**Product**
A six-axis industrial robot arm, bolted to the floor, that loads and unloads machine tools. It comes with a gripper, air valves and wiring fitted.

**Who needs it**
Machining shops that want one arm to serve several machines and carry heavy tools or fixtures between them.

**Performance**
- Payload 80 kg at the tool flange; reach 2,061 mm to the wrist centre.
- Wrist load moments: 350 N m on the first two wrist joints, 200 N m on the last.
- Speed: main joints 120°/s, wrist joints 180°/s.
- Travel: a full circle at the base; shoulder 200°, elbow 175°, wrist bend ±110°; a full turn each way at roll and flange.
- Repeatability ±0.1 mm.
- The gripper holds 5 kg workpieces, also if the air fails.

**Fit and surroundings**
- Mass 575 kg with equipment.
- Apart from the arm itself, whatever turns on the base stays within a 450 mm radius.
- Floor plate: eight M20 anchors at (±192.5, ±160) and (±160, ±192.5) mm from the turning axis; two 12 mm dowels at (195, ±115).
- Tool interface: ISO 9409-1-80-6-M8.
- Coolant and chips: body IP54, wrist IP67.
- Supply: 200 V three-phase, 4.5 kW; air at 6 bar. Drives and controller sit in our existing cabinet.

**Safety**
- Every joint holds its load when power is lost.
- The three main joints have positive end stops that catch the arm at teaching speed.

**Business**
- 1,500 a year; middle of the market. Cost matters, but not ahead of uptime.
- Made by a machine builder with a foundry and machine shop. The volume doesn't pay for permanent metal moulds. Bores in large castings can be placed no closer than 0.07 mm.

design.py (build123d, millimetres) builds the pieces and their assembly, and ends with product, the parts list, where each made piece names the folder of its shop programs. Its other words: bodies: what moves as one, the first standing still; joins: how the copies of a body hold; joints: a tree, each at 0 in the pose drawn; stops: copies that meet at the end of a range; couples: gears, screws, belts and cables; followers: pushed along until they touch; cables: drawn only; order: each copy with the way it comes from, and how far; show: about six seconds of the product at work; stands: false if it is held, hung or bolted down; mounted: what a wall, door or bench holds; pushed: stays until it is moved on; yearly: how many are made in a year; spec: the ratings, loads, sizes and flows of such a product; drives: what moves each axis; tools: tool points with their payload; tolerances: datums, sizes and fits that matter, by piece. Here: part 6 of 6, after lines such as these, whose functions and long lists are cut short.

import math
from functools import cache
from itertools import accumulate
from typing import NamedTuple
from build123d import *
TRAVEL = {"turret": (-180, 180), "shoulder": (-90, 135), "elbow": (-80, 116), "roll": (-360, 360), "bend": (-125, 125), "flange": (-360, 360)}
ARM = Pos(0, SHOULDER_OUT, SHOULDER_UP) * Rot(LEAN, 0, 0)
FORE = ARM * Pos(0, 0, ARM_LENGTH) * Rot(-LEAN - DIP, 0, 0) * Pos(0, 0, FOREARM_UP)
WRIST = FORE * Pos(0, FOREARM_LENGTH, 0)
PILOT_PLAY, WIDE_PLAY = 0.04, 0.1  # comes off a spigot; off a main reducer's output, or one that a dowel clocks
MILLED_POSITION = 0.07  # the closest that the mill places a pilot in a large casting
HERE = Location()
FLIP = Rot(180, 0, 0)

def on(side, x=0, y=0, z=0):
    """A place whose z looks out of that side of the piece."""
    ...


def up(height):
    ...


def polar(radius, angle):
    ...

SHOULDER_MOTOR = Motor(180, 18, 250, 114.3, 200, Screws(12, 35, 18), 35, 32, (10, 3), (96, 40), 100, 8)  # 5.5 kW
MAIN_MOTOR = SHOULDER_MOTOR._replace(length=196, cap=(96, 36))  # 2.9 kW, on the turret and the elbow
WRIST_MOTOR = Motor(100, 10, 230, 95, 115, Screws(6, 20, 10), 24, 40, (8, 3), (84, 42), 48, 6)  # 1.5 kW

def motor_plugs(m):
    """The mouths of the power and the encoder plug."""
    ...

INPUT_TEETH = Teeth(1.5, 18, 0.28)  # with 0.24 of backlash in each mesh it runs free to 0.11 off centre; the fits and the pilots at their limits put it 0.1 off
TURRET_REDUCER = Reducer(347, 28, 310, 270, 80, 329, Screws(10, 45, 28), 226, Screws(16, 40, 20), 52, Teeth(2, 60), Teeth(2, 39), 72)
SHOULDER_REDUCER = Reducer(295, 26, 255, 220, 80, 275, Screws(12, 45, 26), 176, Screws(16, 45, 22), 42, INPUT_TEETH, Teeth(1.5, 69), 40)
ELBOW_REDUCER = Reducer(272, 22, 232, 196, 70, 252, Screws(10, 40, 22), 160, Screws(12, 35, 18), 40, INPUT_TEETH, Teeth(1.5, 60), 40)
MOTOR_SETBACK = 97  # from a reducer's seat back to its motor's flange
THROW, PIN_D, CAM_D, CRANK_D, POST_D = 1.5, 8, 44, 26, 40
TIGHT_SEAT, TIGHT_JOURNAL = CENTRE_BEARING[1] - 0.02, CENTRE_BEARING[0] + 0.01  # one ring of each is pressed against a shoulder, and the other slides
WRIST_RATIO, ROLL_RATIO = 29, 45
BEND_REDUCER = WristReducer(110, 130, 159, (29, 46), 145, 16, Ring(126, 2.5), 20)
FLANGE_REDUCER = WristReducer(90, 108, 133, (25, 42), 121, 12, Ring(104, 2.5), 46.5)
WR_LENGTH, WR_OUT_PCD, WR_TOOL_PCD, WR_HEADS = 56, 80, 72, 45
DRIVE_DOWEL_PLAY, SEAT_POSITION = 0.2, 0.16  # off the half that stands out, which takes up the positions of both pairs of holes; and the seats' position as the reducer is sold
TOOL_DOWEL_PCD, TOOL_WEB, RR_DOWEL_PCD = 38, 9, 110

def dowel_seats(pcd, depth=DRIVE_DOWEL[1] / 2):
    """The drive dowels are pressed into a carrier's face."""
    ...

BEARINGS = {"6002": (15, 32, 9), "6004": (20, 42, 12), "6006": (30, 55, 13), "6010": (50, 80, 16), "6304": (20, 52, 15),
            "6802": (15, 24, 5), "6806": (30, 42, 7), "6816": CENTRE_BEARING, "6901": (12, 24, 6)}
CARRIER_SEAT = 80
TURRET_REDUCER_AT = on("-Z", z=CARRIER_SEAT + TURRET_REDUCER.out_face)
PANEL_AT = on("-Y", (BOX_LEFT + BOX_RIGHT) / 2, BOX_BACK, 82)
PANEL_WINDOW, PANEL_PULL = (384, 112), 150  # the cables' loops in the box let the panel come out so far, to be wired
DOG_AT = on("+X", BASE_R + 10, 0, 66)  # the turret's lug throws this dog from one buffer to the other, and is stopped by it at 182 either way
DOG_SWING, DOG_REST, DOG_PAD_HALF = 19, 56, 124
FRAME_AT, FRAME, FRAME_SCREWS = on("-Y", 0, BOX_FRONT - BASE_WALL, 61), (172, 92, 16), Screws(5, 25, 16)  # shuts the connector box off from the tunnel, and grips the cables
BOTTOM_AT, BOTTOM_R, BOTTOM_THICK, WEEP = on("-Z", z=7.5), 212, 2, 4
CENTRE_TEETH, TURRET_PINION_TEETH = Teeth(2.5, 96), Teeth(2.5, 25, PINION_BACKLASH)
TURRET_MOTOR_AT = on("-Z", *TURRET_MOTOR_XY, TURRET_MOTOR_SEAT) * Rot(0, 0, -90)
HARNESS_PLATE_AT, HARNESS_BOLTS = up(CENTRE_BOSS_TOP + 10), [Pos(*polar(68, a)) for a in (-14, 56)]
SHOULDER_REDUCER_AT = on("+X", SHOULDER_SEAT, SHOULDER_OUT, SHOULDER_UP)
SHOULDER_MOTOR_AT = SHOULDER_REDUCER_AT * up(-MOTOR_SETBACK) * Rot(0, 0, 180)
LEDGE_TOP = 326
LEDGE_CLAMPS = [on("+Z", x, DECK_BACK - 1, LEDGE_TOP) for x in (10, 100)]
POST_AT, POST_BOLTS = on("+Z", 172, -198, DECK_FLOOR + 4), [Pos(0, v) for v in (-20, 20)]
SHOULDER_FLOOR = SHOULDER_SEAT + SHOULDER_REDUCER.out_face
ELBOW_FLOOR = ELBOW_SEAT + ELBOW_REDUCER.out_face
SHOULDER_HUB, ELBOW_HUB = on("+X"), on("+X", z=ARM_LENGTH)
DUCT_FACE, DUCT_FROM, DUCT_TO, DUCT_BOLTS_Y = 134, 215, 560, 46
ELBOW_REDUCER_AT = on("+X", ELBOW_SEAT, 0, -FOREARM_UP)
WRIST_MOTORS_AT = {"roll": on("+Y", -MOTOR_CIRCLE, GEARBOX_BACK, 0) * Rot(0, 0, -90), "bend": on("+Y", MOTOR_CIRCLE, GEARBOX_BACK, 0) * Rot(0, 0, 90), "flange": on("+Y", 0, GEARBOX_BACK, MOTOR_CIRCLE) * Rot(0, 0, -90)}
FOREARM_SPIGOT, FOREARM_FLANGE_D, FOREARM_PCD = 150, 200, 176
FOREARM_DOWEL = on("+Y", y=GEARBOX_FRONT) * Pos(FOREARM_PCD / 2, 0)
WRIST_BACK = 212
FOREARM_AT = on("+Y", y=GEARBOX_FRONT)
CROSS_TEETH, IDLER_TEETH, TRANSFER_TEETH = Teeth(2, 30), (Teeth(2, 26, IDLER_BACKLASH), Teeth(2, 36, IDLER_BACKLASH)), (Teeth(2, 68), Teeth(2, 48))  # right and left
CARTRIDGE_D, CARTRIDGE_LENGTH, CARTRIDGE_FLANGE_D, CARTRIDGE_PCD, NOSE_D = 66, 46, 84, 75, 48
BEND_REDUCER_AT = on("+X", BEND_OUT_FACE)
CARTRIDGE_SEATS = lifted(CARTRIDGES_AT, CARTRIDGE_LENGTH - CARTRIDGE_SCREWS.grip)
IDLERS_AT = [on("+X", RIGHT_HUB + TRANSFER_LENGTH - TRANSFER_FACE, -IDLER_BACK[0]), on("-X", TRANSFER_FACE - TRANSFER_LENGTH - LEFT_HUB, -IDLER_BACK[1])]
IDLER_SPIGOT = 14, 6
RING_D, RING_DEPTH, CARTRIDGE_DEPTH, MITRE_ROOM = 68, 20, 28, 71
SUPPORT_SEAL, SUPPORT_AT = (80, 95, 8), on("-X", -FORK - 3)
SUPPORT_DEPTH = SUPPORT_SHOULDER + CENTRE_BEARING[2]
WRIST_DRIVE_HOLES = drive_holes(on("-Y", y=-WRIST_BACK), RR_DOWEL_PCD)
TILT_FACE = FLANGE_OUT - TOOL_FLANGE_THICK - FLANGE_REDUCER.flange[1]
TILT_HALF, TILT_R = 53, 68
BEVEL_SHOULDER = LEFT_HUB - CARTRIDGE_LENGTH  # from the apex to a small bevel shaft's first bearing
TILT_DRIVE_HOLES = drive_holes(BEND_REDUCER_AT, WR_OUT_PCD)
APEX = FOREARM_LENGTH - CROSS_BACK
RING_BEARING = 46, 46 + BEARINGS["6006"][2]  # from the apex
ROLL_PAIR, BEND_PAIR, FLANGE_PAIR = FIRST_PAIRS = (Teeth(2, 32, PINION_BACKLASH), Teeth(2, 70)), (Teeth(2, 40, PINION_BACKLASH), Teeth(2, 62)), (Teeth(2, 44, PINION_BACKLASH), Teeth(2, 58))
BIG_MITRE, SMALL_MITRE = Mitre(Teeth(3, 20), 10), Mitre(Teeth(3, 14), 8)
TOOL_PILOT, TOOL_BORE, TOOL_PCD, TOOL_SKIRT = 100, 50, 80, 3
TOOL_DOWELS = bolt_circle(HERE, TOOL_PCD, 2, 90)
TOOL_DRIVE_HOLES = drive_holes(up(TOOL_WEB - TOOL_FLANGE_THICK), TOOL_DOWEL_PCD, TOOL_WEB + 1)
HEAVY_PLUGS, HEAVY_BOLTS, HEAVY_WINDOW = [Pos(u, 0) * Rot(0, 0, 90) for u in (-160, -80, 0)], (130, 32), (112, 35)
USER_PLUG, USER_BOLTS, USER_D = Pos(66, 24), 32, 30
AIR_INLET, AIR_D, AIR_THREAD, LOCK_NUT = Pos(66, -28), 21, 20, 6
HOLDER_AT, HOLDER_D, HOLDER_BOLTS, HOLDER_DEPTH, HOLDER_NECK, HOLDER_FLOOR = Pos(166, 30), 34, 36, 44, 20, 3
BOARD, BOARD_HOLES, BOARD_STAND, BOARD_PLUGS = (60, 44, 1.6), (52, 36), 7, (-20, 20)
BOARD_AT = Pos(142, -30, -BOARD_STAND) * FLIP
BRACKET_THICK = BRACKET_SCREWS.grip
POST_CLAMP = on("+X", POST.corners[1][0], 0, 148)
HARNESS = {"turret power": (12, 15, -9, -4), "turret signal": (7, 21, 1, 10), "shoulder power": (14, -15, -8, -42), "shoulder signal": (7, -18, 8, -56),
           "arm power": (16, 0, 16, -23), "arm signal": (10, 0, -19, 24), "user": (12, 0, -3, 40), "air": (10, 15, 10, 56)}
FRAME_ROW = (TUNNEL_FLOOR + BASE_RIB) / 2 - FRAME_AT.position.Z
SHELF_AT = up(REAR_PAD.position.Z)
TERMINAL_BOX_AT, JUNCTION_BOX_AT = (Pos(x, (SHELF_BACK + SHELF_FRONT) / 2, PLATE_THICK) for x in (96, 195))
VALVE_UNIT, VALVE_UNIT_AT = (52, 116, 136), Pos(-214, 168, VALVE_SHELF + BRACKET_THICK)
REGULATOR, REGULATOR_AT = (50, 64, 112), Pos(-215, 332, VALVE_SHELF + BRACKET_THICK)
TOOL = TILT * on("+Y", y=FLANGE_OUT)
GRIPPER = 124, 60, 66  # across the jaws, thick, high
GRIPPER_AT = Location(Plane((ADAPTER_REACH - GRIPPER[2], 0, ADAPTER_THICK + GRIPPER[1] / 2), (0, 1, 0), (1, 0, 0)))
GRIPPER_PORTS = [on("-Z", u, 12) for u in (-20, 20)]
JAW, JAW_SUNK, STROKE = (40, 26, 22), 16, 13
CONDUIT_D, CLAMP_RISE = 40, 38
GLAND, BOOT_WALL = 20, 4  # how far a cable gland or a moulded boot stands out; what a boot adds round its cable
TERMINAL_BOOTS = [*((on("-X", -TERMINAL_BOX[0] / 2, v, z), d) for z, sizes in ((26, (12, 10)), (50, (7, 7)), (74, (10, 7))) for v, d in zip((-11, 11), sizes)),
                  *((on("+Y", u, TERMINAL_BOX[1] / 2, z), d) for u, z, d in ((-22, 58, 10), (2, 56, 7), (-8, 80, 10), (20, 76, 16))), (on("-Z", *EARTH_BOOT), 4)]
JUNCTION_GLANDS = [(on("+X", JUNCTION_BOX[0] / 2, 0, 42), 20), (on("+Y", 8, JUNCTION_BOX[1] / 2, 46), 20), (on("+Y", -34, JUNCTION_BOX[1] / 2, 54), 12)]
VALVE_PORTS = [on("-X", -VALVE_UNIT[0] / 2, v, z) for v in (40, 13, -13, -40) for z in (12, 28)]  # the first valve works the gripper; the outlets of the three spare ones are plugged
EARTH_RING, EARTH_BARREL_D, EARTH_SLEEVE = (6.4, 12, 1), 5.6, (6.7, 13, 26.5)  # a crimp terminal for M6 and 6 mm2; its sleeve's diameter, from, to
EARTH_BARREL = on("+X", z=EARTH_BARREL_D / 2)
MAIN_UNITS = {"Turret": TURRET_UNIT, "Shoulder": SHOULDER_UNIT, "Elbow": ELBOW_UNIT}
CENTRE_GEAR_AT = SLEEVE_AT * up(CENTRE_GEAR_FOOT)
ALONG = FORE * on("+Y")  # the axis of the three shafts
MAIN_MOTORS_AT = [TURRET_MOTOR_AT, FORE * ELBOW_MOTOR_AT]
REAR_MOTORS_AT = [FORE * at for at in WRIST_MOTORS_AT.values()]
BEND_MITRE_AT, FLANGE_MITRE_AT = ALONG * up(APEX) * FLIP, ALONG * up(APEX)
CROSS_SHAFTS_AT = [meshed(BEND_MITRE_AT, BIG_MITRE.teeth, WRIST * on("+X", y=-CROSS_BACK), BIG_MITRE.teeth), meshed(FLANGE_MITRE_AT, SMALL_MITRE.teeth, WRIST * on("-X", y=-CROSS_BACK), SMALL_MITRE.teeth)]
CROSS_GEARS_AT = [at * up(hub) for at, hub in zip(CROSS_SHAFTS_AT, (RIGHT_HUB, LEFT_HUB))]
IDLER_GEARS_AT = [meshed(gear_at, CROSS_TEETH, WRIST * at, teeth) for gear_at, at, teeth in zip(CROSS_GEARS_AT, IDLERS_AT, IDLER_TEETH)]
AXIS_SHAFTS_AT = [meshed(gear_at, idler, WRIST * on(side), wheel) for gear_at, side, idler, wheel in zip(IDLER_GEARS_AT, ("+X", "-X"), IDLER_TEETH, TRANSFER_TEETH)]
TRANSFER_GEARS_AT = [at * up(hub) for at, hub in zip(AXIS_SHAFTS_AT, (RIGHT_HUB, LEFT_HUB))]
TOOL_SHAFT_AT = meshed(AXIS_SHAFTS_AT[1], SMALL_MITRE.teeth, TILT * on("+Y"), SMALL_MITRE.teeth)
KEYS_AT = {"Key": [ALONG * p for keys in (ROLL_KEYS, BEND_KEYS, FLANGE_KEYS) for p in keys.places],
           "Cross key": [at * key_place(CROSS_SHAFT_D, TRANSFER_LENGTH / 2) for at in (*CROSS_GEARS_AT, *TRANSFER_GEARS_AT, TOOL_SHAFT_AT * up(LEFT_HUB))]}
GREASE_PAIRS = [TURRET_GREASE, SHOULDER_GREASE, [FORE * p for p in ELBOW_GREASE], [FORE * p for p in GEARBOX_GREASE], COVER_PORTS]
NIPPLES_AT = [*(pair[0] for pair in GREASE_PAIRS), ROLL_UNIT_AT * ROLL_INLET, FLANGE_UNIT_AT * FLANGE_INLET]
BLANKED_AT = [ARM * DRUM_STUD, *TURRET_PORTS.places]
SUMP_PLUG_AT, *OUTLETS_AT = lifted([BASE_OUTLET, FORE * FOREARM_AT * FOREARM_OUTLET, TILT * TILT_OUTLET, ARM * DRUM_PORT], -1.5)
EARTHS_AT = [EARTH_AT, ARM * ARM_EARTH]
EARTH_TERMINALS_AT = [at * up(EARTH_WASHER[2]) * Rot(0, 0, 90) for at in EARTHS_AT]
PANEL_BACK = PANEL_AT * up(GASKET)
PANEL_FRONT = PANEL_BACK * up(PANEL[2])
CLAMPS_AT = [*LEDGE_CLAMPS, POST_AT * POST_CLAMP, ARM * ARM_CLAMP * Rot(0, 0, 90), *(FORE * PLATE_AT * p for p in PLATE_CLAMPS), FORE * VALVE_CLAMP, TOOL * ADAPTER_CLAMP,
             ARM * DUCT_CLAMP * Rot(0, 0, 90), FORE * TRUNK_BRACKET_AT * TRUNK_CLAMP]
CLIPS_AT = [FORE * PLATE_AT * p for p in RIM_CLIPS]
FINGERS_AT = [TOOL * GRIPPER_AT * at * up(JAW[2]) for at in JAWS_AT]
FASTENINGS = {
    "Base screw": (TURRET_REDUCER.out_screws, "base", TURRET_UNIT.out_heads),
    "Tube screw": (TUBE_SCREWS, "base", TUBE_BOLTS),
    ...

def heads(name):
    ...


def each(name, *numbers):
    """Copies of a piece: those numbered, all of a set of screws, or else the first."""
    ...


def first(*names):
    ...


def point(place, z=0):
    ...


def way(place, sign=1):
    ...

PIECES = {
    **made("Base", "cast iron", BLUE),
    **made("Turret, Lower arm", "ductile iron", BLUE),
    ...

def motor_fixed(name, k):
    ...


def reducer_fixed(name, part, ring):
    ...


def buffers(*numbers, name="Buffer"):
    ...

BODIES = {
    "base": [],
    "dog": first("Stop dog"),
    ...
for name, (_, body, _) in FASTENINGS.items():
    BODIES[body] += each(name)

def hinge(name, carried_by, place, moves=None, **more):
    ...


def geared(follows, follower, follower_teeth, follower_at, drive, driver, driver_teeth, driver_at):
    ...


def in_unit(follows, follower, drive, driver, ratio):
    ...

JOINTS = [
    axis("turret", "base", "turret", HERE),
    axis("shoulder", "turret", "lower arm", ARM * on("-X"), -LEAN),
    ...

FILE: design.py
# Each couple has one driver: that rolling also turns the two inner shafts' motors, and bending the inner one's, is left to the controller
COUPLES = [
    in_unit("centre gear", "Turret reducer sleeve-1", "turret", "Turret reducer carrier-1", -TURRET_REDUCER.ratio),
    geared("turret rotor", "Turret pinion-1", TURRET_PINION_TEETH, TURRET_MOTOR_AT, "centre gear", "Centre gear-1", CENTRE_TEETH, CENTRE_GEAR_AT),
    in_unit("roll tube", "Roll reducer input-1", "roll", "Roll reducer carrier-1", -ROLL_RATIO),
    in_unit("bend input", "Bend reducer input-1", "bend", "Bend reducer carrier-1", -WRIST_RATIO),
    in_unit("flange input", "Flange reducer input-1", "flange", "Flange reducer carrier-1", -WRIST_RATIO),
    geared("trunnion shaft", "Small mitre shaft-2", SMALL_MITRE.teeth, AXIS_SHAFTS_AT[1], "flange input", "Small mitre shaft-3", SMALL_MITRE.teeth, TOOL_SHAFT_AT),
    *(couple for k, side, shaft, idler, wheel in ((0, "right", "bend input", "Bend idler-1", "Bend wheel-1"), (1, "left", "trunnion shaft", "Idler gear-1", "Transfer gear-1")) for couple in (
        geared(f"{side} idler", idler, IDLER_TEETH[k], IDLER_GEARS_AT[k], shaft, wheel, TRANSFER_TEETH[k], TRANSFER_GEARS_AT[k]),
        geared(f"{side} cross shaft", f"Cross gear-{k + 1}", CROSS_TEETH, CROSS_GEARS_AT[k], f"{side} idler", idler, IDLER_TEETH[k], IDLER_GEARS_AT[k]))),
    geared("bend tube", "Bend mitre-1", BIG_MITRE.teeth, ALONG * up(APEX - RING_BEARING[0]), "right cross shaft", "Big mitre shaft-1", BIG_MITRE.teeth, CROSS_SHAFTS_AT[0]),
    geared("flange shaft", "Flange mitre-1", SMALL_MITRE.teeth, FLANGE_MITRE_AT, "left cross shaft", "Small mitre shaft-1", SMALL_MITRE.teeth, CROSS_SHAFTS_AT[1]),
    *(geared(f"{name} rotor", f"{name.title()} pinion-1", pair[0], at, shaft, f"{name.title()} gear-1", pair[1], ALONG)
      for name, at, pair, shaft in zip(WRIST_MOTORS_AT, REAR_MOTORS_AT, FIRST_PAIRS, ("roll tube", "bend tube", "flange shaft"))),
]
# In a main reducer the cranks turn once for each pin that passes, and the discs orbit on them without turning
CRANK_DRIVERS = [("centre gear", "Turret reducer sleeve-1", TURRET_REDUCER.pins / TURRET_REDUCER.ratio), ("shoulder", "Shoulder reducer carrier-1", SHOULDER_REDUCER.pins), ("elbow", "Elbow reducer case-1", ELBOW_REDUCER.pins)]
for (name, unit), carrier, driver in zip(MAIN_UNITS.items(), ("base", "lower arm", "lower arm"), CRANK_DRIVERS):
    joint, r = name.lower(), unit.size
    for k, crank in enumerate(unit.cranks, 1):
        JOINTS.append(hinge(f"{joint} crank {k}", carrier, crank))
        COUPLES.append(in_unit(f"{joint} crank {k}", f"{name} reducer crank-{k}", *driver))
    for k, throw in ((1, THROW), (2, -THROW)):
        JOINTS.append(hinge(f"{joint} disc {k}", f"{joint} crank 1", unit.cranks[0] * Pos(0, throw, r.discs[k - 1])))
        COUPLES.append(in_unit(f"{joint} disc {k}", f"{name} reducer disc-{k}", f"{joint} crank 1", f"{name} reducer crank-1", -1))
    if r.sun is INPUT_TEETH:
        COUPLES.append(geared(f"{joint} rotor", f"Input gear-{1 + (name == 'Elbow')}", r.sun, unit.case, f"{joint} crank 1", f"{name} reducer crank-1", r.planet, unit.cranks[0]))


def put(copies, place, travel, sign=1):
    """A step that brings these copies in along the z of a place."""
    return {"put": first(copies) if isinstance(copies, str) else copies, "from": way(place, sign), "travel": travel}


def screwed(name, *numbers, travel=60):
    return put(each(name, *numbers), heads(name)[numbers[0] - 1 if numbers else 0], FASTENINGS[name][0].length + travel)


def group(name, start, steps, place, travel, sign=1):
    """Pieces that are put together aside, and then brought in as one."""
    return [{"group": name, "steps": [{"put": first(start) if isinstance(start, str) else start}, *steps]}, put([f"@{name}"], place, travel, sign)]


def bearing(size, k=1):
    return [f"{size} {ring} ring-{k}" for ring in ("inner", "outer")]


def singly(name):
    return [screwed(name, k) for k in range(1, len(heads(name)) + 1)]


def key(copy, shaft, sign=1):
    """A key comes along its shaft from the free end, and drops into its seat."""
    name, k = copy.split("-")
    return {"put": [copy], "path": [[6 * v for v in way(KEYS_AT[name][int(k) - 1])], [60 * v for v in way(shaft, sign)]]}


def main_reducer(name, *steps):
    unit = MAIN_UNITS[name]
    parts = [*reducer_fixed(name, "case", "outer"), *reducer_fixed(name, "carrier", "inner"), *each(f"{name} reducer crank", 1, 2, 3), *each(f"{name} reducer disc", 1, 2)]
    return group(f"{name.lower()} reducer", parts, [put(f"{name} case O-ring", unit.case, 60, -1), put(f"{name} output O-ring", unit.case, 20), *steps], unit.case, 260)


def motor(axis_name, name, k, ring, pinion_copy, screw, at, path=None):
    steps = [put([ring], at, 60), put([pinion_copy], at, 60), screwed(screw)]
    built, brought = group(f"{axis_name} motor", [*motor_fixed(name, k), f"{name} rotor-{k}"], steps, at, 220, -1)
    return [built, {"put": brought["put"], "path": path} if path else brought]


def bearing_pair(shaft, k, at):
    """A mitre shaft in the two bearings of a cartridge or of the trunnion."""
    return [put(bearing("6004", 2 * k - 1), at, 30, -1), put(bearing("6004", 2 * k), at, 30), *group(f"mitre shaft {k}", [shaft], [put([f"Shim-{k}"], at, 90)], at, 130, -1)]


def keyed_on(gear_copy, key_copy, clip, at, sign=1, travel=40, shims=()):
    return [key(key_copy, at, sign), put([gear_copy], at, travel, sign), *(put([ring], at, 20, sign) for ring in (*shims, clip))]


def cartridge_group(k, shaft):
    at = CROSS_SHAFTS_AT[k - 1]
    steps = [*bearing_pair(shaft, k, at), *keyed_on(f"Cross gear-{k}", f"Cross key-{k}", f"Circlip 20-{k}", at, shims=each("Shim", k + 4))]
    return [*group(f"cartridge {k}", [f"Cartridge-{k}"], steps, at, 160), screwed("Cartridge screw", *range(4 * k - 3, 4 * k + 1))]


def idler_group(k, idler):
    at = IDLER_GEARS_AT[k - 1]
    steps = [put(bearing("6002", k), at, 20), put([f"Bore circlip 32-{k}"], at, 20), put([f"Idler pin-{k}"], at, 20, -1)]
    return [*group(f"idler {k}", idler, steps, at, 60), put([f"Idler washer-{k}"], at, 30), screwed("Idler screw", k)]


def greased(k):
    inlet, outlet = GREASE_PAIRS[k - 1]
    return [put([f"Grease nipple-{k}"], inlet, 40), put([f"Plug seal-{k}"], outlet, 40), put([f"Grease plug-{k}"], outlet, 40)]


def earthed(k, screw, travel):
    at = EARTHS_AT[k - 1]
    return [put(each("Earth washer", k), at, travel), put(each("Earth terminal", k) + each("Earth sleeve", k), at, travel), screwed(screw)]


def wrist_reducer(name, steps, at, travel):
    return group(f"{name.lower()} reducer", first(*(f"{name} reducer {part}" for part in ("case", "carrier", "input"))), steps, at, travel)


RIGHT, LEFT = WRIST * on("+X"), WRIST * on("-X")
ORDER = [
    {"put": first("Base")}, put(each("Base plug", 1, 2, 3, 4), HERE, 80),
    *group("turret", "Turret", [
        put("Tube seal", HERE, 120, -1), put("Wave washer", HERE, 110, -1),
        *main_reducer("Turret", *group("sleeve", "Turret reducer sleeve", [put(bearing("6816", 1), HERE, 30, -1), put("Centre gear", HERE, 50), screwed("Centre gear screw"), put(bearing("6816", 2), HERE, 30)], HERE, 60)),
        screwed("Turret case screw")], HERE, 160), screwed("Base screw"),
    *group("cable tube", "Cable tube", [put("Tube O-ring", HERE, 220)], HERE, 290, -1), screwed("Tube screw"), put("Tube grommet", HERE, 30, -1),
    *group("harness plate", "Harness plate", [put("Harness grommet", HERE, 20)], HERE, 40), screwed("Harness plate screw"),
    put(buffers(1, 2, name="Shoulder buffer"), RIGHT, 60), screwed("Shoulder buffer screw"),
    *motor("turret", "Main", 1, "Main motor O-ring-1", "Turret pinion-1", "Turret pinion screw", TURRET_MOTOR_AT, [[0, 0, 90], [0, -10, 0], [0, 0, 150]]), screwed("Turret motor screw"),
    *greased(1), put("Sump plug", SUMP_PLUG_AT, 40),
    put("Stop dog", DOG_AT, 40), put("Dog bush", DOG_AT, 40), screwed("Dog screw"), put(buffers(1, 2), DOG_AT, 40), screwed("Dog buffer screw"),
    *main_reducer("Shoulder"), screwed("Shoulder case screw"),
    put("Lower arm", RIGHT, 160), screwed("Shoulder screw"),
    *motor("shoulder", "Shoulder", 1, "Main motor O-ring-3", "Input gear-1", "Shoulder gear screw", SHOULDER_MOTOR_AT), screwed("Shoulder motor screw"), *greased(2),
    *group("elbow", "Elbow housing", [*main_reducer("Elbow"), screwed("Elbow case screw")], LEFT, 260), screwed("Elbow screw"),
    *motor("elbow", "Main", 2, "Main motor O-ring-2", "Input gear-2", "Elbow gear screw", MAIN_MOTORS_AT[1]), screwed("Elbow motor screw"), *greased(3),
    put(each("Hub plug", 1, 2, 3, 4), RIGHT, 40), *(put(each("Grease plug", k), at, 40) for k, at in enumerate(BLANKED_AT, 6)),
    put("Forearm dowel", ALONG, 30),
    *group("forearm", "Forearm", [
        put(bearing("6010"), ALONG, 40, -1), put("Bore circlip 80", ALONG, 30, -1), put(["Roll seal-1"], ALONG, 30, -1), put("Forearm O-ring", ALONG, 80, -1),
        *group("roll tube", "Roll tube", [put("Support washer", ALONG, 80, -1), key("Key-2", ALONG)], ALONG, 480), *keyed_on("Roll gear-1", "Key-1", "Circlip 50-1", ALONG, -1, 60),
        put(["Roll seal-2"], ALONG, 60),  # after the tube, whose washer is wider than its lip
        *wrist_reducer("Roll", [put("Roll case O-ring", ALONG, 30, -1), put("Roll output O-ring", ALONG, 20), put(each("Drive dowel", 1, 2), ALONG, 30)], ALONG, 80), screwed("Roll case screw"),
        *group("inner shafts", "Bend tube", [
            *group("bearing ring", "Bearing ring", [put(bearing("6006"), ALONG, 30), put("Bore circlip 55", ALONG, 20)], ALONG, 60),
            *keyed_on("Bend mitre-1", "Key-4", "Circlip 30-2", ALONG),
            put("Flange shaft", ALONG, 650), put(bearing("6802", 2), ALONG, 80), put(["Circlip 15-2"], ALONG, 70), put(["Circlip 15-3"], ALONG, 40),
            *keyed_on("Flange mitre-1", "Key-6", "Circlip 15-4", ALONG)], ALONG, 600),
        put(bearing("6806"), ALONG, 80, -1), *keyed_on("Bend gear-1", "Key-3", "Circlip 30-1", ALONG, -1, 70),
        put(bearing("6802", 1), ALONG, 40, -1), *keyed_on("Flange gear-1", "Key-5", "Circlip 15-1", ALONG, -1),
        *group("wrist body", "Wrist body", [put(bearing("6901"), ALONG, 110, -1), put("Trunnion seal", LEFT, 60), put(bearing("6816", 3), LEFT, 60)], ALONG, 130), put(each("Roll washer", *range(1, 9)), ALONG, 30), screwed("Roll screw"),
        *cartridge_group(1, "Big mitre shaft-1"), *cartridge_group(2, "Small mitre shaft-1"),
        *group("tilt", "Tilting housing", [
            *group("flange bevel", ["Small mitre shaft-3"], [put(["Shim-4"], TOOL, 90), put(bearing("6304"), TOOL, 90), put(["Shim-8"], TOOL, 70), put(["Circlip 20-4"], TOOL, 70), key("Cross key-5", TOOL)], TOOL, 130),
            put("Bore circlip 52", TOOL, 90), *wrist_reducer("Flange", [put("Wrist case O-ring", TOOL, 50, -1), put(each("Drive dowel", 5, 6), TOOL, 30)], TOOL, 70), screwed("Flange case screw"),
            put("Tool flange", TOOL, 20), screwed("Flange screw"), put("Trunnion O-ring", LEFT, 20)], ALONG, 200),
        *wrist_reducer("Bend", [put("Bend case O-ring", RIGHT, 30, -1), put("Bend output O-ring", RIGHT, 20, -1), put(each("Drive dowel", 3, 4), RIGHT, 30, -1)], RIGHT, 120), screwed("Bend case screw"), screwed("Bend screw"),
        *group("trunnion", "Trunnion", bearing_pair("Small mitre shaft-2", 3, LEFT), LEFT, 130), screwed("Trunnion screw"),
        *keyed_on("Bend wheel-1", "Cross key-3", "Circlip 20-5", RIGHT), *keyed_on("Transfer gear-1", "Cross key-4", "Circlip 20-3", LEFT, shims=["Shim-7"]), *idler_group(1, "Bend idler"), *idler_group(2, "Idler gear"),
        put("Right gasket", RIGHT, 20), put("Right cover", RIGHT, 20), screwed("Right cover screw"), put("Left gasket", LEFT, 20), put("Left cover", LEFT, 20), screwed("Left cover screw"), *greased(5),
    ], ALONG, 200), *singly("Forearm screw"), *greased(4),
    *(put(each("Grease nipple", k), NIPPLES_AT[k - 1], 40) for k in (6, 7)), *(put(each("Outlet plug", k), at, 40) for k, at in enumerate(OUTLETS_AT, 1)),
    *(step for k, name in enumerate(WRIST_MOTORS_AT, 1) for step in motor(name, "Wrist", k, f"Wrist motor O-ring-{k}", f"{name.title()} pinion-1", f"{name.title()} pinion screw", REAR_MOTORS_AT[k - 1])),
    *singly("Wrist motor screw"), put(buffers(1, 2, name="Elbow buffer"), RIGHT, 55), screwed("Elbow buffer screw"),
    {"put": first("Cable frame"), "path": [[0, -30, 0], [0, 0, PANEL_AT.position.Z - FRAME_AT.position.Z], [0, -120, 0]]}, screwed("Frame screw"),
    put("Bottom gasket", BOTTOM_AT, 20), put("Bottom cover", BOTTOM_AT, 20), screwed("Bottom screw"),
    *earthed(1, "Earth screw", 140), put("Panel gasket", PANEL_AT, 20),
    *group("panel", "Connector panel", [
        put(first("Heavy plug", "Arm plug", "Signal plug", "User plug"), PANEL_AT, 40), screwed("Plug screw"), put("Air inlet", PANEL_AT, 40), put("Air inlet nut", PANEL_AT, 40, -1), put("Battery holder", PANEL_AT, 60), screwed("Battery screw"),
        put(each("Board spacer", 1, 2, 3, 4), PANEL_AT, 20, -1), put("Battery board", PANEL_AT, 20, -1), screwed("Board screw")], PANEL_AT, PANEL_PULL), screwed("Panel screw"),
    put("Battery pack", PANEL_AT, 80), put("Battery cap", PANEL_AT, 20),
    *group("post", "Harness post", [put(["Conduit clamp-3"], RIGHT, 40), screwed("Post clamp screw"), put(["Clamp nut-1"], LEFT, 30)], HERE, 60), screwed("Post screw"),
    put(each("Conduit clamp", 1, 2), HERE, 40), screwed("Ledge clamp screw"),
    put("Arm cover", LEFT, 60), screwed("Arm cover screw"), put("Cable duct", RIGHT, 40), screwed("Duct screw"), put(each("Conduit clamp", 4, 9), RIGHT, 40), screwed("Arm clamp screw"), *earthed(2, "Arm earth screw", 40),
    *group("shelf", "Box shelf", [put(first("Terminal box", "Junction box", "Pillar"), FORE, 40), screwed("Box screw"), screwed("Pillar screw", 1),
                                  put("Trunk bracket", FORE, 30, -1), screwed("Trunk bracket screw"), put(["Conduit clamp-10"], RIGHT, 40), screwed("Trunk clamp screw"), put(["Clamp nut-5"], LEFT, 30)], FORE, 60), screwed("Shelf screw"),
    put(each("Plate spacer", 1, 2, 3, 4), FORE, 40),
    *group("plate", "Equipment plate", [put(each("Conduit clamp", 5, 6) + each("Cable clip", 1, 2, 3, 4), FORE, 40), screwed("Plate clamp screw"), screwed("Clip screw"),
                                        put(each("Clamp nut", 2, 3), FORE, 30, -1)], FORE, 40), screwed("Plate screw"), screwed("Pillar screw", 2),
    *group("valves", "Valve bracket", [put([*first("Valve unit", "Air regulator"), "Conduit clamp-7"], FORE, 40), put(each("Air plug", *range(1, 7)), LEFT, 20), screwed("Valve screw"), screwed("Valve clamp screw"),
                                       put(["Clamp nut-4"], FORE, 30, -1)], LEFT, 60), screwed("Bracket screw"),
    put("Tool dowel", TOOL, 30), put("Gripper adapter", TOOL, 30), screwed("Adapter screw"), put(["Conduit clamp-8"], CLAMPS_AT[7], 30), screwed("Tool clamp screw"),
    *group("gripper", ["Gripper body-1", *each("Gripper jaw", 1, 2)], [put(each("Finger", 1, 2), FINGERS_AT[0], 30), screwed("Upper finger screw"), screwed("Lower finger screw")], TOOL, 30), screwed("Gripper screw"),
]


def drive(joint, name, k, gain, torques, most, speed, **more):
    """gain: ratio times efficiency. The controller holds the peak to the most that the reducer bears, or at the bend to what spares the wrist body's root."""
    rated, peak = (round(min(torque * gain, most), -1) for torque in torques)
    return {"joint": joint, "by": [f"{name} stator-{k}", f"{name} rotor-{k}"], "rated": rated, "peak": peak, "speed": speed, "brake": True, **more}


EFFICIENCY, WRIST_EFFICIENCY = 0.85, 0.8
MAIN_TORQUE, SHOULDER_TORQUE, WRIST_TORQUE = (18.6, 54), (35, 102), (4.9, 14.7)  # of the motors: rated, peak
ROLL_FIRST, BEND_FIRST, FLANGE_FIRST = (wheel.count / pinion_teeth.count for pinion_teeth, wheel in FIRST_PAIRS)
BEND_CHEEK, FLANGE_CHEEK = (wheel.count / CROSS_TEETH.count for wheel in TRANSFER_TEETH)
# The speeds are the axes' highest: above 1500 rpm the main motors run at constant power, so that the stretched arm lifts its full load at half of that
DRIVES = [
    drive("turret", "Main", 1, TURRET_REDUCER.ratio * CENTRE_TEETH.count / TURRET_PINION_TEETH.count * EFFICIENCY, MAIN_TORQUE, 4900, 170),
    drive("shoulder", "Shoulder", 1, SHOULDER_REDUCER.ratio * EFFICIENCY, SHOULDER_TORQUE, 9300, 140),
    drive("elbow", "Main", 2, ELBOW_REDUCER.ratio * EFFICIENCY, MAIN_TORQUE, 5250, 160),
    drive("roll", "Wrist", 1, ROLL_FIRST * ROLL_RATIO * EFFICIENCY, WRIST_TORQUE, 1050, 230),
    drive("bend", "Wrist", 2, BEND_FIRST * BEND_CHEEK * WRIST_RATIO * WRIST_EFFICIENCY, WRIST_TORQUE, 600, 230, **{"with": "roll"}),
    drive("flange", "Wrist", 3, FLANGE_FIRST * FLANGE_CHEEK * WRIST_RATIO * WRIST_EFFICIENCY, WRIST_TORQUE, 612, 350, **{"with": "bend"}),  # it turns with the roll too
    *({"joint": name, "by": ["Gripper body-1", f"Gripper jaw-{k}"], "rated": 540, "peak": 540, "speed": 130} for k, name in enumerate(("upper jaw", "lower jaw"), 1)),
]


def via(body, frame, *stations):
    """Points of a cable's way on one body: each is a place in that frame and the heading there."""
    return [[body, point(frame * Pos(*at)), [round(v, 4) for v in ((frame * Pos(*heading)).position - frame.position).normalized()]] for at, heading in stations]


def socket(body, place, sign=-1, out=0):
    """A cable's end at a plug or gland; it runs in (-1) or out (1)."""
    return [[body, point(place, out), way(place, sign)]]


def motor_socket(body, at, m, k):
    return socket(body, at * on("+Y", *motor_plugs(m)[k]))


def boot(k):
    return FORE * SHELF_AT * TERMINAL_BOX_AT * TERMINAL_BOOTS[k][0] * up(GLAND)


def junction(k):
    return FORE * SHELF_AT * JUNCTION_BOX_AT * JUNCTION_GLANDS[k][0] * up(GLAND)


def from_base(start, name):
    """From the panel in a service loop to the frame, through the tunnel, in a slack turn over the bottom cover, up the tube of the first axis, and through the grommet over it.
    The cables are made for 180 of twist a metre, and 1.3 m of each lie free between frame and grommet."""
    _, x, y, slot = HARNESS[name]
    turn = [(Vector(u, v, 27 - 0.75 * y) + polar(x, course - 90), polar(1, course)) for u, v, course in SLACK_TURN]
    return [*socket("base", PANEL_FRONT * start * FLIP, 1), *via("base", HERE, *SERVICE_LOOPS[name]), *via("base", FRAME_AT, ((slot, FRAME_ROW, FRAME[2]), DOWN), ((slot, FRAME_ROW, -40), DOWN)),
            *via("base", HERE, *turn, ((x, 0.2 * y - 52, 18 - 0.15 * y), AHEAD), ((x, y, 72 + 0.7 * y), UP)), *via("turret", HARNESS_PLATE_AT, ((x, y, BRACKET_THICK), UP))]


def beside(stations, u, v):
    """The way of one cable in a bundle: so far to the side of the bundle's middle."""
    shifted = []
    for body, at, heading in stations:
        ahead = Vector(*heading)
        side = ahead.cross(Vector(0.6, -0.8, 0)).normalized() if abs(ahead.Z) > 0.9 else ahead.cross(Vector(0, 0, 1)).normalized()
        shifted.append([body, [round(c, 2) for c in Vector(*at) + side * u + side.cross(ahead) * v], heading])
    return shifted


def coiled(phase):
    """One of three spiral lines that lie nested in the straight length of the tool's conduit."""
    pitch, frame = COIL_RUN.length / COIL_TURNS, FORE * Location(Plane(COIL_FROM, z_dir=COIL_RUN))
    return via("upper arm", frame, *(((*polar(COIL_R, phase + 90 * k), k * pitch / 4), (*polar(math.tau * COIL_R, phase + 90 * k + 90), pitch)) for k in range(4 * COIL_TURNS + 1)))


def to_tool(phase):
    u, v = polar(8, phase)
    return [*beside(TOOL_CONDUIT[:2], u, v), *coiled(phase), *beside(TOOL_CONDUIT[-2:], u, v)]


def tie(station, offset):
    body, at, heading = station
    return [[body, [round(c, 2) for c in Vector(*at) + Vector(*heading) * (offset + z)], heading] for z in (0, 8)]


def cable(d, *ways, finish="black rubber"):
    return {"d": d, "finish": finish, "through": [station for stations in ways for station in stations]}


def harness(name, start, *ways):
    return cable(HARNESS[name][0], from_base(start, name), *ways)


UP, DOWN, AHEAD, TO_RIGHT, TO_LEFT = (0, 0, 1), (0, 0, -1), (0, 1, 0), (1, 0, 0), (-1, 0, 0)
LEDGE_Y, LEDGE_Z = LEDGE_CLAMPS[0].position.Y, LEDGE_TOP + CLAMP_RISE
THROUGH_CLAMP = [((x, 0, CLAMP_RISE), TO_RIGHT) for x in (-12, 12)]
# In the connector box each line lies in a loop, 0.28 to 0.55 m long, which lets the panel come out to be wired
SERVICE_LOOPS = {
    "turret power": (((-62, -305, 130), (1, 0, 0.4)), ((99, -326, 91), (0, -0.1, -0.8)), ((51, -323, 35), (-1, 0.1, -0.2))),
    "turret signal": (((54, -297, 131), (1, 0.7, 0)), ((98, -294, 88), (0, -0.4, -1)), ((32, -301, 48), (-1, 0.5, -0.1))),
    "shoulder power": (((-84, -270, 127), (1, 0.5, 0)), ((85, -308, 94), (0.1, -1.1, -0.6)), ((36, -359, 46), (-1, 0, -0.4))),
    "shoulder signal": (((61, -338, 117), (1.1, 0.4, -0.4)), ((89, -340, 76), (-0.1, 0, -1)), ((-8, -329, 25), (-1, 0.7, -0.7))),
    "arm power": (((79, -258, 138), TO_RIGHT), ((153, -300, 91), (0.2, -0.9, -1)), ((107, -348, 31), (-1, -0.2, -0.3))),
    "arm signal": (((85, -290, 141), (1, 0.4, 0.1)), ((177, -295, 90), (0, -0.5, -1)), ((58, -310, 40), (-1, 0.3, 0.1))),
    "user": (((177, -273, 133), (1, 0.5, -0.5)), ((213, -269, 71), (-0.1, -0.3, -1)), ((70, -313, 26), (-1, 0.5, 0.2))),
    "air": (((189, -291, 138), TO_RIGHT), ((232, -297, 106), (0.3, -0.2, -1)), ((85, -306, 33), (-1, 0.4, 0.1))),
    "earth": (((-98, -344, 128), (1, 0, -0.5)), ((-15, -315, 110), (0, 1, 0.2)), ((-99, -275, 137), (-1, 0.2, 0))),
}
SLACK_TURN = [(66, -132, 32), (152, 0, 90), (0, 152, 180), (-156, -20, 270), (-66, -126, 0)]  # x, y and course
RISER = via("turret", HERE, ((-46, -66, 368), (-0.35, -0.5, 0.8)), ((-74, -140, 500), (-0.2, -0.6, 0.75)), ((-94, -212, 545), (-0.2, -1, 0)))
TURRET_SLEEVE = via("turret", HERE, ((-108, LEDGE_Y - 3, 496), (0.05, 0, -1)), ((10, LEDGE_Y, LEDGE_Z), (1, 0, -0.04)), ((100, LEDGE_Y, LEDGE_Z), TO_RIGHT), ((178, LEDGE_Y - 4, LEDGE_Z + 14), (1, 0, 0.35)))
SHOULDER_LOOP = [*via("turret", POST_AT * POST_CLAMP, ((0, 0, CLAMP_RISE), (1, 0.12, 0))), *via("turret", HERE, ((226, 10, 430), (-0.1, 1, 0.15))),
                 *via("lower arm", ARM, ((196, 4, 10), (-0.2, 0, 1))), *via("lower arm", CLAMPS_AT[8], *THROUGH_CLAMP), *via("lower arm", ARM, ((DUCT_FACE + CLAMP_RISE, 0, DUCT_TO - 20), UP))]
ELBOW_LOOP = [*via("lower arm", CLAMPS_AT[3], *THROUGH_CLAMP), *via("lower arm", ARM, ((200, -132, 800), (0.2, -0.3, 1))), *via("upper arm", FORE, ((232, -132, -205), (0.1, 0, 1)), ((252, -124, -86), (0.1, 0.5, 1))),
              *via("upper arm", CLAMPS_AT[9], *THROUGH_CLAMP)]
WRAP = ELBOW_LOOP[3:5]
TRUNK = [*RISER, *TURRET_SLEEVE, *SHOULDER_LOOP, *ELBOW_LOOP]
EARTH_SHEATH = via("upper arm", FORE, ((204, -56, -38), TO_LEFT), ((140, -72, -40), (-1, -0.55, -0.05)))
MOTOR_SHEATH = via("upper arm", FORE, ((-66, -104, 16), (-1, 0, -0.45)), ((-136, -80, -14), (-1, 0.7, -0.3)))
# The tool's conduit is a stretch hose that pulls out to three times its 0.8 m. The spiral lines in it are 2.4 m long; a full turn of both roll and flange takes 1.5 m
COIL_FROM, COIL_RUN, COIL_R, COIL_TURNS = Vector(-208, 550, -26), Vector(62, 350, -84), 14, 22
TOOL_CONDUIT = [*via("upper arm", CLAMPS_AT[6], *THROUGH_CLAMP), *via("upper arm", FORE, (COIL_FROM, COIL_RUN), (COIL_FROM + COIL_RUN, COIL_RUN)),
                *via("tool", CLAMPS_AT[7], THROUGH_CLAMP[0], ((30, 0, CLAMP_RISE), TO_RIGHT))]
POWER_PLUG, ARM_PLUG, SIGNAL_PLUG = (Pos(at.position) * up(-14) for at in HEAVY_PLUGS)
CLIP_WAY = [station for at in CLIPS_AT[::-1] for station in via("upper arm", at, ((0, 3, 11), TO_RIGHT))]

# Rails, all from the cabinet, which is left out with its six drives, safety board, contactors and stop buttons:
#   200 V three-phase, 4.5 kVA. Each drive is fused, limits its current, and gives its peak for 3 s at most, which warms a core by 5 K; the cores have thin ETFE walls
#     drive  motor     rated  peak   plug, poles         core     way
#     1      turret    24 A   56 A   heavy, 3 of 100 A   4 mm2    its own cable
#     2      shoulder  42 A   81 A   heavy, 3 of 100 A   8 mm2    its own cable
#     3      elbow     24 A   59 A   arm, 3 of 70 A      4 mm2    arm power cable, crimp splices, its own cable
#     4-6    wrist      9 A   27 A   arm, 9 of 40 A      1.5 mm2  arm power cable, crimp splices, a cable to each
#   earth, on each plug's own contact: 6 mm2 to a screw in the base; a core in each motor's cable earths that motor and its link; the lower arm has a wire from the terminal box
#   24 V, 4 A: the six brakes, a pair in each motor's power cable, on 4 small poles of the heavy plug and 8 of the arm plug; the stop circuit opens it and the drives' contactors, and the brakes close
#   5 V, 1.2 A, signal plug (20 of its 24 poles, with the battery's pair): the six encoders, each with its serial pair to its drive
#   3.6 V, 1 mA, the cell in the panel: through the battery board to the signal plug, to keep the encoders' turn counts
#   24 V, 2 A, user plug (24 cores): to the junction box, and from there to the four valves, the gripper's two switches and the pressure switch, which stops the robot under 4 bar
#   air, 6 bar, inlet: to the regulator, the valves and the gripper
CABLES = [
    harness("turret power", POWER_PLUG * Pos(0, 14), via("turret", HERE, ((66, -4, 322), TO_RIGHT), ((170, -22, 340), (1, -0.4, 0.2)), ((226, -92, 368), (0, -1, 0.25))), motor_socket("turret", TURRET_MOTOR_AT, MAIN_MOTOR, 0)),
    harness("turret signal", SIGNAL_PLUG * Pos(0, 22), via("turret", HERE, ((60, 8, 340), (1, 0, 0.5)), ((160, -40, 404), (0.8, -0.7, 0.4)), ((176, -104, 428), (-0.1, -1, 0.2))), motor_socket("turret", TURRET_MOTOR_AT, MAIN_MOTOR, 1)),
    harness("shoulder power", POWER_PLUG * Pos(0, 40), via("turret", HERE, ((-62, 4, 317), (-1, 0.3, 0)), ((-196, 66, 318), (-1, 0.55, 0.1))), motor_socket("turret", SHOULDER_MOTOR_AT, SHOULDER_MOTOR, 0)),
    harness("shoulder signal", SIGNAL_PLUG * Pos(0, 42), via("turret", HERE, ((-62, 24, 308), (-1, 0.4, 0)), ((-196, 44, 324), (-1, 0.2, 0.2)), ((-316, 120, 400), (-0.4, 0.6, 1))), motor_socket("turret", SHOULDER_MOTOR_AT, SHOULDER_MOTOR, 1)),
    harness("arm power", ARM_PLUG * Pos(0, 38), beside(TRUNK, 0, 9), via("upper arm", FORE, ((249, -28, -3), (-0.2, 0.9, 0.1)), ((225, 50, 32), (-0.8, 0.9, 1)), ((162, 58, 76), (-1, -0.5, 0.4))), socket("upper arm", boot(9))),
    harness("arm signal", SIGNAL_PLUG * Pos(0, 2), beside(TRUNK, 11, -3), via("upper arm", FORE, ((263, -27, -9), (-0.2, 1, -0.3)), ((236, 44, 44), (-0.8, 0.2, 1)), ((150, 56, 104), TO_LEFT)), socket("upper arm", boot(8))),
    harness("user", USER_PLUG * up(-16), beside(TRUNK, 0, -9), via("upper arm", FORE, ((288, -24, -19), (1, 0.4, 0)), ((360, -60, 15), (0, -1, 0.7))),
          socket("upper arm", junction(0))),
    harness("air", AIR_INLET * up(-24), beside(TRUNK, -11, -3),
          via("upper arm", FORE, ((230, -30, -22), (-0.3, 1, -0.3)), ((214, 56, 10), (-0.2, 1, 0.5)), ((130, 150, 176), (-1, 0.2, 0.6)), ((-110, 196, 186), (-1, 0.2, -0.1)), ((-216, 250, 58), DOWN)), socket("upper arm", FORE * REGULATOR_AT * on("-Y", 0, -REGULATOR[1] / 2, 44))),
    cable(CONDUIT_D, TURRET_SLEEVE, finish="#9a9a96 plastic"),
    cable(CONDUIT_D, SHOULDER_LOOP, ELBOW_LOOP[:1], finish="black plastic"),
    cable(CONDUIT_D, ELBOW_LOOP, finish="#77746f plastic"),
    cable(58, WRAP),
    cable(32, EARTH_SHEATH, finish="#5a2428 plastic"),
    cable(28, MOTOR_SHEATH, finish="#4a4a4c plastic"),
    *(cable(CONDUIT_D + 3, tie(TURRET_SLEEVE[k], offset), finish="#ececec plastic") for k, offset in ((0, 4), (2, -22), (3, -10))),
    cable(12, socket("upper arm", boot(0), 1), beside(MOTOR_SHEATH, 4, -2), motor_socket("upper arm", MAIN_MOTORS_AT[1], MAIN_MOTOR, 0)),
    cable(7, socket("upper arm", boot(2), 1), beside(MOTOR_SHEATH, -6, 4), via("upper arm", FORE, ((-214, -26, -66), (-0.4, 0.5, -0.8))), motor_socket("upper arm", MAIN_MOTORS_AT[1], MAIN_MOTOR, 1)),
    cable(10, socket("upper arm", boot(1), 1), via("upper arm", FORE, ((-80, -44, 44), (-1, 0, 0.1)), ((-196, -10, 36), (-1, 0.6, -0.2)), ((-226, 44, 10), (0.3, 1, -0.4))), motor_socket("upper arm", REAR_MOTORS_AT[0], WRIST_MOTOR, 0)),
    cable(7, socket("upper arm", boot(3), 1), via("upper arm", FORE, ((-90, -46, 62), (-1, 0, -0.1)), ((-198, -16, 14), (0.1, 1, -0.6))), motor_socket("upper arm", REAR_MOTORS_AT[0], WRIST_MOTOR, 1)),

    cable(10, socket("upper arm", boot(4), 1), via("upper arm", FORE, ((-70, -96, 96), (-1, 0.3, 0.2)), ((-136, 20, 108), (0.3, 1, -0.1))), motor_socket("upper arm", REAR_MOTORS_AT[2], WRIST_MOTOR, 0)),
    cable(7, socket("upper arm", boot(5), 1), via("upper arm", FORE, ((-58, -50, 87), (-1, 0.1, 0.1)), ((-92, -11, 98), (0.1, 1, 0.1))), motor_socket("upper arm", REAR_MOTORS_AT[2], WRIST_MOTOR, 1)),
    cable(10, socket("upper arm", boot(6), 1), via("upper arm", FORE, ((118, 84, 66), (1, 0.7, 0.1)), ((204, 100, 79), (1, -0.2, -0.6)), ((222, 85, 27), (-0.4, -0.3, -1))), motor_socket("upper arm", REAR_MOTORS_AT[1], WRIST_MOTOR, 0)),
    cable(7, socket("upper arm", boot(7), 1), via("upper arm", FORE, ((148, 23, 71), TO_RIGHT), ((194, 20, 29), (-0.1, -0.1, -1))), motor_socket("upper arm", REAR_MOTORS_AT[1], WRIST_MOTOR, 1)),
    cable(10, socket("upper arm", junction(1), 1), via("upper arm", FORE, ((176, 16, 96), (-0.2, 0, 1)), ((60, 30, 186), (-1, 0.2, 0.1)), ((-150, 70, 180), (-1, 0.5, -0.2))),
          socket("upper arm", FORE * VALVE_UNIT_AT * Pos(0, -40, VALVE_UNIT[2]))),
    cable(4, socket("upper arm", junction(2), 1), via("upper arm", FORE, ((160, 24, 110), (-0.3, 0.15, 1)), ((118, 30, 226), UP), ((70, -20, 262), (-0.8, -0.6, 0)), ((-70, -140, 248), (-1, -0.25, 0))),
          CLIP_WAY, via("upper arm", FORE, ((-236, 300, 210), (-0.35, 0.8, -0.5)), ((-276, 374, 70), (0, 0.2, -1))), to_tool(90), via("tool", TOOL, ((96, -84, 70), (0, 0.8, 0.6))), socket("tool", TOOL * GRIPPER_AT * on("-X", -GRIPPER[0] / 2, 20, 8))),
    cable(10, socket("upper arm", FORE * REGULATOR_AT * on("-Y", 0, -REGULATOR[1] / 2, 20), 1), socket("upper arm", FORE * VALVE_UNIT_AT * on("+Y", 0, VALVE_UNIT[1] / 2, 20))),
    *(cable(4, socket("upper arm", FORE * VALVE_UNIT_AT * outlet, 1, 14), via("upper arm", FORE, ((-284, 250, 8 * side - 24), AHEAD), ((-280, 350, 8 * side - 30), (0.2, 1, 0))), to_tool(270 + 60 * side),
            via("tool", TOOL, ((76, -84, 66 + 4 * side), (-0.8, 0.5, 0.3)), ((42, 20 * side - 28, 62), AHEAD)), socket("tool", TOOL * GRIPPER_AT * port, -1, 14), finish="#d8d8d4 plastic")
      for outlet, side, port in zip(VALVE_PORTS, (-1, 1), GRIPPER_PORTS)),
    cable(CONDUIT_D, TOOL_CONDUIT, finish="#34342f plastic"),
    cable(4, socket("upper arm", FORE * REGULATOR_AT * on("-Y", 15, -REGULATOR[1] / 2, 32), 1), socket("upper arm", FORE * VALVE_UNIT_AT * on("+Y", 14, VALVE_UNIT[1] / 2, 32))),
    cable(4, socket("lower arm", EARTH_TERMINALS_AT[1] * EARTH_BARREL, 1, EARTH_SLEEVE[2] - 8), via("lower arm", ARM, ((170, -10, 700), (0.2, -0.7, 0.7))), beside(ELBOW_LOOP[2:4], 0, 23),
          via("upper arm", FORE, ((244, -58, -70), (-0.1, 0.15, 1))), EARTH_SHEATH, socket("upper arm", boot(10)), finish="#8aa818 plastic"),
    cable(4, socket("base", PANEL_FRONT * POWER_PLUG * Pos(0, 50) * FLIP, 1), via("base", HERE, *SERVICE_LOOPS["earth"]), socket("base", EARTH_TERMINALS_AT[0] * EARTH_BARREL, -1, EARTH_SLEEVE[2] - 8), finish="#8aa818 plastic"),
    cable(3, socket("base", PANEL_FRONT * HOLDER_AT * FLIP, 1, HOLDER_DEPTH), via("base", HERE, ((184, -325, 83), (-0.7, -0.8, -1))), via("base", PANEL_BACK * BOARD_AT, ((BOARD_PLUGS[0], 0, 9), DOWN))),
    cable(4, via("base", PANEL_BACK * BOARD_AT, ((BOARD_PLUGS[1], 0, 9), UP)), via("base", HERE, ((167, -338, 59), (-1, 0.1, 0.6)), ((67, -346, 77), (-1, 0.1, -0.4))), socket("base", PANEL_FRONT * SIGNAL_PLUG * Pos(0, -18) * FLIP)),
]


def held(place, d, size, position=0.08):
    """A round fit that is made and gauged to a close band."""
    return {"at": point(place), "d": d, "size": size, "position": position}


def held_holes(holes, size, position):
    return [held(place * up(-5), holes.d, size, position) for place in holes.places]


def reducer_datums(at, r):
    return [point(at * Pos(r.case_pcd / 2, 0)), point(at * Pos(r.body_d / 2, 0), -12)]


def coaxial_pilots(at, r, m):
    """A reducer's pilot, which is the datum, and its motor's. They are finished in one clamping."""
    return [{"at": point(at, -12), "d": r.body_d, "size": "H7"}, held(at * up(10 - MOTOR_SETBACK), m.pilot, "H7", MILLED_POSITION)]


product = {
    "name": "Six-axis industrial robot arm",
    "yearly": 1500,
    "pieces": PIECES,
    "bodies": BODIES,
    "joins": [[ring, seat, "press"] for ring, seat in (("6816 inner ring-1", "Turret reducer sleeve-1"), ("6816 inner ring-2", "Turret reducer sleeve-1"), ("Tube seal-1", "Turret-1"),
                                                        ("6816 outer ring-3", "Wrist body-1"), ("Trunnion seal-1", "Wrist body-1"), ("Roll seal-1", "Forearm-1"), ("Roll seal-2", "Forearm-1"),
                                                        ("Tube grommet-1", "Cable tube-1"),
                                                        *((f"Drive dowel-{2 * k + i}", f"{name} reducer carrier-1") for k, name in enumerate(("Roll", "Bend", "Flange")) for i in (1, 2)))],
    "joints": JOINTS,
    "couples": COUPLES,
    "followers": [{"joint": "dog", "between": ["Stop dog-1", "Turret-1"], "pushed": True}],
    "stops": [{"joint": "dog", "at": end, "between": ["Stop dog-1", f"Buffer-{k}"]} for k, end in ((2, 0), (1, 2 * DOG_SWING))]
    + [{"joint": name, "at": end, "between": [f"Gripper jaw-{k}", "Gripper body-1"]} for k, name in enumerate(("upper jaw", "lower jaw"), 1) for end in (0, STROKE)],
    "drives": DRIVES,
    "tools": [{"on": "Tool flange-1", "at": point(TOOL), "payload_kg": 80}],
    "cables": CABLES,
    "order": ORDER,
    "show": [{"move": {"shoulder": 60, "elbow": 50, "bend": -60}, "seconds": 1.5}, {"move": {"upper jaw": STROKE, "lower jaw": STROKE}, "seconds": 0.5},
             {"move": {"turret": -100, "shoulder": 20, "elbow": 40, "roll": 90, "bend": 40, "flange": 180}, "seconds": 2}, {"move": {"upper jaw": 0, "lower jaw": 0}, "seconds": 0.5},
             {"move": {name: 0 for name in TRAVEL}, "seconds": 2}],
    "spec": {"grams": 575000,
             "ip": 54,  # of the body; the wrist's is 67
             "volts": 200, "watts": 4500,
             "mates": [["Tool flange-1", f"PCD {TOOL_PCD}"]],
             # The passage through the inlet; from there the air runs in hoses, which stand among the cables, to the regulator, the valves and the gripper
             "flows": [{"of": "air", "bar": 6, "in": point(PANEL_FRONT * AIR_INLET, 12), "out": point(PANEL_FRONT * AIR_INLET, -20), "bore": 8}]},
    "tolerances": {
        "Base": {"features": [held(up(CARRIER_SEAT + 2), TURRET_REDUCER.out_d, "H8")]},
        "Turret": {"datums": reducer_datums(SHOULDER_REDUCER_AT, SHOULDER_REDUCER),
                   "features": [held(TURRET_REDUCER_AT * up(-5), TURRET_REDUCER.body_d, "H7"), *coaxial_pilots(SHOULDER_REDUCER_AT, SHOULDER_REDUCER, SHOULDER_MOTOR)]},
        "Lower arm": {"features": [held(SHOULDER_HUB * up(SHOULDER_FLOOR - 2), SHOULDER_REDUCER.out_d, "H8", 0.12), held(ELBOW_HUB * up(ELBOW_FLOOR - 2), ELBOW_REDUCER.out_d, "H8", 0.12)]},
        "Wrist body": {"datums": [point(BEND_REDUCER_AT * Pos(BEND_REDUCER.case_pcd / 2, 0), BEND_REDUCER.flange[0]), point(BEND_REDUCER_AT * Pos(BEND_REDUCER.body_d / 2, 0), 16)],
                       "features": [held(BEND_REDUCER_AT * up(16), BEND_REDUCER.body_d, "H7", 0.045), held(SUPPORT_AT * up(SUPPORT_DEPTH - 5), TIGHT_SEAT, "JS6", 0.03),
                                    held(on("-Y", y=10 - WRIST_BACK), RING_D, "H7", 0.05), *(held(at * up(-10), CARTRIDGE_D, "H7", 0.04) for at in CARTRIDGE_SEATS),
                                    *(held(at * up(-3), IDLER_SPIGOT[0], "H7", 0.04) for at in IDLERS_AT), *held_holes(WRIST_DRIVE_HOLES, "H7", 0.04)]},
        "Tilting housing": {"features": [held(BEND_REDUCER_AT * up(1), BEND_REDUCER.out_d, "H7", 0.035), held(on("-X", 10 - TILT_HALF), NOSE_D, "H7", 0.03),
                                         held(on("+Y", y=TILT_FACE - 6), FLANGE_REDUCER.body_d, "H7", 0.04), held(on("+Y", y=BEVEL_SHOULDER + 7), BEARINGS["6304"][1], "H7", 0.04),
                                         *held_holes(TILT_DRIVE_HOLES, "H7", 0.04)]},
        "Elbow housing": {"datums": reducer_datums(ELBOW_REDUCER_AT, ELBOW_REDUCER),
                          "features": [held(FOREARM_AT * up(-8), FOREARM_SPIGOT, "H8", MILLED_POSITION), held(FOREARM_DOWEL * up(-5), 8, "H7", MILLED_POSITION),
                                       *coaxial_pilots(ELBOW_REDUCER_AT, ELBOW_REDUCER, MAIN_MOTOR)]},
        "Forearm": {"features": [held(up(-2), FOREARM_SPIGOT - WIDE_PLAY, "h7", 0.03), held(Pos(FOREARM_PCD / 2, 0, 4), 8, "H7", 0.03)]},
        "Tool flange": {"features": [held(up(-3), TOOL_PILOT, "h7", 0.03), held(TOOL_DOWELS[1] * up(-5), 8, "H7", 0.03), *held_holes(TOOL_DRIVE_HOLES, "H7", 0.03)]},
        "Gripper adapter": {"features": [held(up(-2), TOOL_PILOT + WIDE_PLAY, "H8", 0.03), held(TOOL_DOWELS[1] * up(4), 8, "H7", 0.03)]},
        **{f"{name} reducer carrier": {"features": held_holes(dowel_seats(pcd), "JS6", SEAT_POSITION)} for name, pcd in (("Roll", RR_DOWEL_PCD), ("Bend", WR_OUT_PCD), ("Flange", TOOL_DOWEL_PCD))},
    },
    "stands": False,
    "mounted": ["Base-1"],
}
